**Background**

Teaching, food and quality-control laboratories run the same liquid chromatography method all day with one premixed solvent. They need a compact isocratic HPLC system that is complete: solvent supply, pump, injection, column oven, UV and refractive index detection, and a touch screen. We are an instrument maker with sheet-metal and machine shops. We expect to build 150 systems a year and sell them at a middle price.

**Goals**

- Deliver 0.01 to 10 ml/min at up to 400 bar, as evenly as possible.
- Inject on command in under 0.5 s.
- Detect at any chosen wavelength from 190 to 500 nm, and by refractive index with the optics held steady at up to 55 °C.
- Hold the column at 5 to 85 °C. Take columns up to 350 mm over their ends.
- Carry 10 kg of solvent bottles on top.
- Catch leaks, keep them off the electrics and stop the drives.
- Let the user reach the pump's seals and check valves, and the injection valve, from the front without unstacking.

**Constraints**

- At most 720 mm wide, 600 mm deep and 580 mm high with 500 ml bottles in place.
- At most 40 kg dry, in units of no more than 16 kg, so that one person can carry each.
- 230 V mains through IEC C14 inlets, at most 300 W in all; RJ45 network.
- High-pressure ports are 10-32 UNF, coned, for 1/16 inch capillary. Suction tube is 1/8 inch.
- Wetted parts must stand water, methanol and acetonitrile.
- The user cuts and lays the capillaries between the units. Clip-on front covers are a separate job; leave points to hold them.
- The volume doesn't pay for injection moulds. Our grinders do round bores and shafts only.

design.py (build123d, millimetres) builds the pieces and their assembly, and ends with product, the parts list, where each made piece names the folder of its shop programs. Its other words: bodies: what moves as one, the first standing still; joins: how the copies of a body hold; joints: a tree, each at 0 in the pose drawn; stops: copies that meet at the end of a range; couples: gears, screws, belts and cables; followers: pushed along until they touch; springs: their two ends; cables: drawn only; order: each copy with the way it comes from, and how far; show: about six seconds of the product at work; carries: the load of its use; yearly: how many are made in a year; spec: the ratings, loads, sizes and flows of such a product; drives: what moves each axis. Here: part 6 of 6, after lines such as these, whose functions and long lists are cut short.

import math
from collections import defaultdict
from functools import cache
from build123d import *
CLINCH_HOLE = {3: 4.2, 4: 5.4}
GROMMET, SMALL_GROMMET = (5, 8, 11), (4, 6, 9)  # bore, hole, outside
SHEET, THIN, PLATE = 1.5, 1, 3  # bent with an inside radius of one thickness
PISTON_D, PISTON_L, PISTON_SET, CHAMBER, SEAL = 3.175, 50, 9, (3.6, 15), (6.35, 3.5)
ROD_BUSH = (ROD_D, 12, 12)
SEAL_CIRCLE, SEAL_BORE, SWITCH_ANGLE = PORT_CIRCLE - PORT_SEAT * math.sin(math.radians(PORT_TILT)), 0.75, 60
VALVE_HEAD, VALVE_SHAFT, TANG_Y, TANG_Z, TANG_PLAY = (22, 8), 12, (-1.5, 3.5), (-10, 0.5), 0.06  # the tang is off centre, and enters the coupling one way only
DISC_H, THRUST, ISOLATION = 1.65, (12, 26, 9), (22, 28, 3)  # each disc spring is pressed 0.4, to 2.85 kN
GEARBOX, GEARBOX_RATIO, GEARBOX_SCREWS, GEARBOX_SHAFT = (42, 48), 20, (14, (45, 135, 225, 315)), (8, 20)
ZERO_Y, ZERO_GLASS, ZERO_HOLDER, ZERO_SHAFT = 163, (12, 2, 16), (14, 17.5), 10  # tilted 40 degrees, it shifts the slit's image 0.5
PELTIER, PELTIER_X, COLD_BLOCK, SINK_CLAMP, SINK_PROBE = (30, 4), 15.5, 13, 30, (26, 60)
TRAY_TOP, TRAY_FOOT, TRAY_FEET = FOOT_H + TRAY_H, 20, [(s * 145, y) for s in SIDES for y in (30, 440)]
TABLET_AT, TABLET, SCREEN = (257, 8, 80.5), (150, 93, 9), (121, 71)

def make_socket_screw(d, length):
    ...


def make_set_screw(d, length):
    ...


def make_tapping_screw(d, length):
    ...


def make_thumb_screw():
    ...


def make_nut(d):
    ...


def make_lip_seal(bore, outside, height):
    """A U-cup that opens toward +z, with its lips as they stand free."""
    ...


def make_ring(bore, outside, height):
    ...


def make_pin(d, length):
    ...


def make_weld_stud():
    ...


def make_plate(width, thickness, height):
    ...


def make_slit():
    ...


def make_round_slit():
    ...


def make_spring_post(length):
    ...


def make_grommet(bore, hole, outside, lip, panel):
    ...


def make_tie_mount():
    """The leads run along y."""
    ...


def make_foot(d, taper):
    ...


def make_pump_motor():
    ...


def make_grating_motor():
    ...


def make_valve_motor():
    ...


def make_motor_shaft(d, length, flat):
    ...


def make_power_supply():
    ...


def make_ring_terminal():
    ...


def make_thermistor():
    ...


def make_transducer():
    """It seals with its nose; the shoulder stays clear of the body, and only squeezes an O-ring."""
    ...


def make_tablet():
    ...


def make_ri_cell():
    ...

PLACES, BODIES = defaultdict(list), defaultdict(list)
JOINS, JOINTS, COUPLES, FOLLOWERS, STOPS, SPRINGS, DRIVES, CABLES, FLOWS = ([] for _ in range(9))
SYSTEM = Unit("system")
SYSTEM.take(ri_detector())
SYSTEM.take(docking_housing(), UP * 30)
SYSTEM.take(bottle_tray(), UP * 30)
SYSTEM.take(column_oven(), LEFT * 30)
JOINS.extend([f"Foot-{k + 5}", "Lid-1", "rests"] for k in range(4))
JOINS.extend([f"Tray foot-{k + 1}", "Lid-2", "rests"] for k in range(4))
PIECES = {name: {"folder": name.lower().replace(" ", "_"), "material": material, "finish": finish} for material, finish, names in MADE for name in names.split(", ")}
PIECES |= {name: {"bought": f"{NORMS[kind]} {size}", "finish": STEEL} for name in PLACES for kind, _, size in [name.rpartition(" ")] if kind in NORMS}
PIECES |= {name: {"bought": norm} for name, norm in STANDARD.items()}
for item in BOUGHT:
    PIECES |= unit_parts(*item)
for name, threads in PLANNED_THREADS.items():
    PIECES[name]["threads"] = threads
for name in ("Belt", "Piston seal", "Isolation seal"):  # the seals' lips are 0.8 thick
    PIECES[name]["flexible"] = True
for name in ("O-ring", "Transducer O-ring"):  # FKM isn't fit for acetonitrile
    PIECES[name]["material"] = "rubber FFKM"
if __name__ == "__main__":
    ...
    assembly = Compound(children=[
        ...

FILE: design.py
        *[place * make_grommet(*GROMMET, 1.8, THIN) for place in PLACES["Oven grommet"]],  # Oven grommet
        *[place * make_plate(*PELTIER, PELTIER[0]) for place in PLACES["Peltier element"]],  # Peltier element
        *[place * make_lip_seal(PISTON_D, *SEAL) for place in PLACES["Piston seal"]],  # Piston seal
        *[place * make_power_supply() for place in PLACES["Power supply"]],  # Power supply
        *[place * make_transducer() for place in PLACES["Pressure transducer"]],  # Pressure transducer
        *[place * make_weld_stud() for place in PLACES["Probe stud"]],  # Probe stud
        *[place * make_pump_motor() for place in PLACES["Pump motor"]],  # Pump motor
        *[place * make_motor_shaft(8, 21, 15) for place in PLACES["Pump motor shaft"]],  # Pump motor shaft
        *[place * make_ri_cell() for place in PLACES["RI cell"]],  # RI cell
        *[place * make_ring_terminal() for place in PLACES["Ring terminal"]],  # Ring terminal
        *[place * make_ring(*ROD_BUSH) for place in PLACES["Rod bush"]],  # Rod bush
        *[place * make_round_slit() for place in PLACES["Round slit"]],  # Round slit
        *[place * make_pin(PISTON_D, PISTON_L) for place in PLACES["Sapphire piston"]],  # Sapphire piston
        *[place * make_ring(4.3, 9, 0.8) for place in PLACES["Sealing washer"]],  # Sealing washer
        *[place * make_ring(3.2, 7, 0.5) for place in PLACES["Sealing washer M3"]],  # Sealing washer M3
        *[place * make_set_screw(3, 4) for place in PLACES["Set screw M3x4"]],  # Set screw M3x4
        *[place * make_set_screw(3, 12) for place in PLACES["Set screw M3x12"]],  # Set screw M3x12
        *[place * make_set_screw(4, 5) for place in PLACES["Set screw M4x5"]],  # Set screw M4x5
        *[place * make_set_screw(5, 10) for place in PLACES["Set screw M5x10"]],  # Set screw M5x10
        *[place * make_set_screw(5, 6) for place in PLACES["Set screw M5x6"]],  # Set screw M5x6
        *[place * make_spring_post(7) for place in PLACES["Short spring post"]],  # Short spring post
        *[place * make_slit() for place in PLACES["Slit"]],  # Slit
        *[place * make_grommet(*SMALL_GROMMET, 1.5, SHEET) for place in PLACES["Small grommet"]],  # Small grommet
        *[place * make_socket_screw(2.5, 4) for place in PLACES["Socket screw M2.5x4"]],  # Socket screw M2.5x4
        *[place * make_socket_screw(2.5, 6) for place in PLACES["Socket screw M2.5x6"]],  # Socket screw M2.5x6
        *[place * make_socket_screw(3, 10) for place in PLACES["Socket screw M3x10"]],  # Socket screw M3x10
        *[place * make_socket_screw(3, 12) for place in PLACES["Socket screw M3x12"]],  # Socket screw M3x12
        *[place * make_socket_screw(3, 14) for place in PLACES["Socket screw M3x14"]],  # Socket screw M3x14
        *[place * make_socket_screw(3, 16) for place in PLACES["Socket screw M3x16"]],  # Socket screw M3x16
        *[place * make_socket_screw(3, 20) for place in PLACES["Socket screw M3x20"]],  # Socket screw M3x20
        *[place * make_socket_screw(3, 30) for place in PLACES["Socket screw M3x30"]],  # Socket screw M3x30
        *[place * make_socket_screw(3, 45) for place in PLACES["Socket screw M3x45"]],  # Socket screw M3x45
        *[place * make_socket_screw(3, 55) for place in PLACES["Socket screw M3x55"]],  # Socket screw M3x55
        *[place * make_socket_screw(4, 10) for place in PLACES["Socket screw M4x10"]],  # Socket screw M4x10
        *[place * make_socket_screw(4, 12) for place in PLACES["Socket screw M4x12"]],  # Socket screw M4x12
        *[place * make_socket_screw(4, 14) for place in PLACES["Socket screw M4x14"]],  # Socket screw M4x14
        *[place * make_socket_screw(4, 20) for place in PLACES["Socket screw M4x20"]],  # Socket screw M4x20
        *[place * make_socket_screw(4, 45) for place in PLACES["Socket screw M4x45"]],  # Socket screw M4x45
        *[place * make_socket_screw(4, 50) for place in PLACES["Socket screw M4x50"]],  # Socket screw M4x50
        *[place * make_ring(3, CLINCH_HOLE[3], 6) for place in PLACES["Standoff M3x6"]],  # Standoff M3x6
        *[place * make_ring(3, CLINCH_HOLE[3], 8) for place in PLACES["Standoff M3x8"]],  # Standoff M3x8
        *[place * make_tablet() for place in PLACES["Tablet"]],  # Tablet
        *[place * make_plate(SCREEN[0], 1, SCREEN[1]) for place in PLACES["Tablet screen"]],  # Tablet screen
        *[place * make_tapping_screw(2.2, 6.5) for place in PLACES["Tapping screw 2.2x6.5"]],  # Tapping screw 2.2x6.5
        *[place * make_tapping_screw(2.9, 9.5) for place in PLACES["Tapping screw 2.9x9.5"]],  # Tapping screw 2.9x9.5
        *[place * make_thermistor() for place in PLACES["Thermistor"]],  # Thermistor
        *[place * make_nut(10) for place in PLACES["Thin nut M10x1"]],  # Thin nut M10x1
        *[place * make_nut(6) for place in PLACES["Thin nut M6"]],  # Thin nut M6
        *[place * make_ring(THRUST[0] + 1, THRUST[1], THRUST[2] - 2.7) for place in PLACES["Thrust bearing"]],  # Thrust bearing
        *[place * make_ring(*THRUST[:2], 2.7) for place in PLACES["Thrust washer"]],  # Thrust washer
        *[place * make_thumb_screw() for place in PLACES["Thumb screw"]],  # Thumb screw
        *[place * make_tie_mount() for place in PLACES["Tie mount"]],  # Tie mount
        *[place * make_ring(3.2, 6, 0.4) for place in PLACES["Toothed washer M3"]],  # Toothed washer M3
        *[place * make_ring(4.3, 8, 0.8) for place in PLACES["Toothed washer M4"]],  # Toothed washer M4
        *[place * make_foot(TRAY_FOOT, 2) for place in PLACES["Tray foot"]],  # Tray foot
        *[place * make_ring(VALVE_SHAFT + 0.02, 16, 8) for place in PLACES["Valve bush"]],  # Valve bush
        *[place * make_valve_motor() for place in PLACES["Valve motor"]],  # Valve motor
        *[place * make_motor_shaft(*GEARBOX_SHAFT, 15) for place in PLACES["Valve motor shaft"]],  # Valve motor shaft
        *[place * make_weld_stud() for place in PLACES["Wall stud"]],  # Wall stud
        *[place * make_set_screw(4, 5) for place in PLACES["Wash plug"]],  # Wash plug
        *[place * make_ring(3.2, 7, 0.5) for place in PLACES["Washer M3"]],  # Washer M3
        *[place * make_plate(*ZERO_GLASS) for place in PLACES["Zero glass"]],  # Zero glass
        *[place * make_grating_motor() for place in PLACES["Zero motor"]],  # Zero motor
        *[place * make_motor_shaft(5, ZERO_SHAFT, ZERO_SHAFT - 2) for place in PLACES["Zero motor shaft"]],  # Zero motor shaft
    ])

product = {
    "name": "Compact isocratic HPLC system",
    "yearly": 150,
    "pieces": PIECES,
    "bodies": {"frame": ["RI base-1"], **BODIES},
    "joins": JOINS,
    "joints": JOINTS,
    "stops": STOPS,
    "couples": COUPLES,
    "followers": FOLLOWERS,
    "springs": SPRINGS,
    "drives": DRIVES,
    # Each of the three housings: 230 V through the inlet's fuse and switch, and in the stacked two through the lid switch, to a 24 V 4.5 A supply; earth to a stud of its own, and from there by wire to the supply,
    #   the base and the wet wall, or the oven's liner. Lids and sides are earthed through the toothed washers of their rear screws.
    #   The mains leads sit on the tabs of the inlets and lid switches with fully insulated receptacles, as some of these tabs stay live when the lid is off.
    # 24 V goes to the controller, which makes 3.3 V 1 A for itself, the sensors.
    # Dock, 3.9 A: bus 1 to 3 feed the drivers of the grating motor (0.67 A a phase), pump motor (2.8 A) and valve motor (1.7 A); each driver reads its light barrier.
    #   Out 1 fan (0.1 A), out 2 lamp supply (1.5 A); light 1 sample and light 2 reference diode, read together 45 times a second; pressure transducer; leak sensor;
    #   heat 1 thermistor on the lamp house, which puts the lamp out if the fan stops. Overpressure, a leak or the standby key stops the drives.
    # RI detector, 2.3 A: out 1 fan, out 2 heater (1.7 A) through its cut-out, out 3 flush valve (0.1 A); source LED (20 mA); light 1 both halves of the split diode;
    #   bus 1 feeds the driver of the zero glass; heat 1 thermistor; leak sensor.
    # Oven, 4 A: bus 1 feeds the driver, and each of its two bridges a Peltier element (1.8 A) through its cut-out on the inner sink; out 1 to 3 fans (0.1 A each);
    #   heat 1 thermistor in the column's air, heat 2 on the outer sink; leak sensor.
    "cables": CABLES,
    "order": SYSTEM.steps,
    "show": [
        {"move": {"door": 70, "vent": 360, "camshaft": 360}, "seconds": 1.5},
        {"move": {"door": 0, "vent": 0, "grating": 9, "zero glass": 40, "camshaft": 720}, "seconds": 1.5},
        {"move": {"valve": SWITCH_ANGLE, "grating": 0, "zero glass": 0, "camshaft": 900}, "seconds": 0.8},
        {"move": {"camshaft": 1620, **{f"fan {k + 1}": 1440 for k in range(5)}}, "seconds": 1.6, "steady": True},
        {"move": {"valve": 0, "camshaft": 1800}, "seconds": 0.8},
    ],
    "carries": [{"on": ["Tray inlay-1"], "newtons": 100}],
    "spec": {"grams": 35000, "size": [652, 530, 523], "volts": 230, "watts": 300, "hot": {"Cartridge heater-1": 60, "Peltier element-1": 85, "Peltier element-2": 85}, "flows": FLOWS},
}
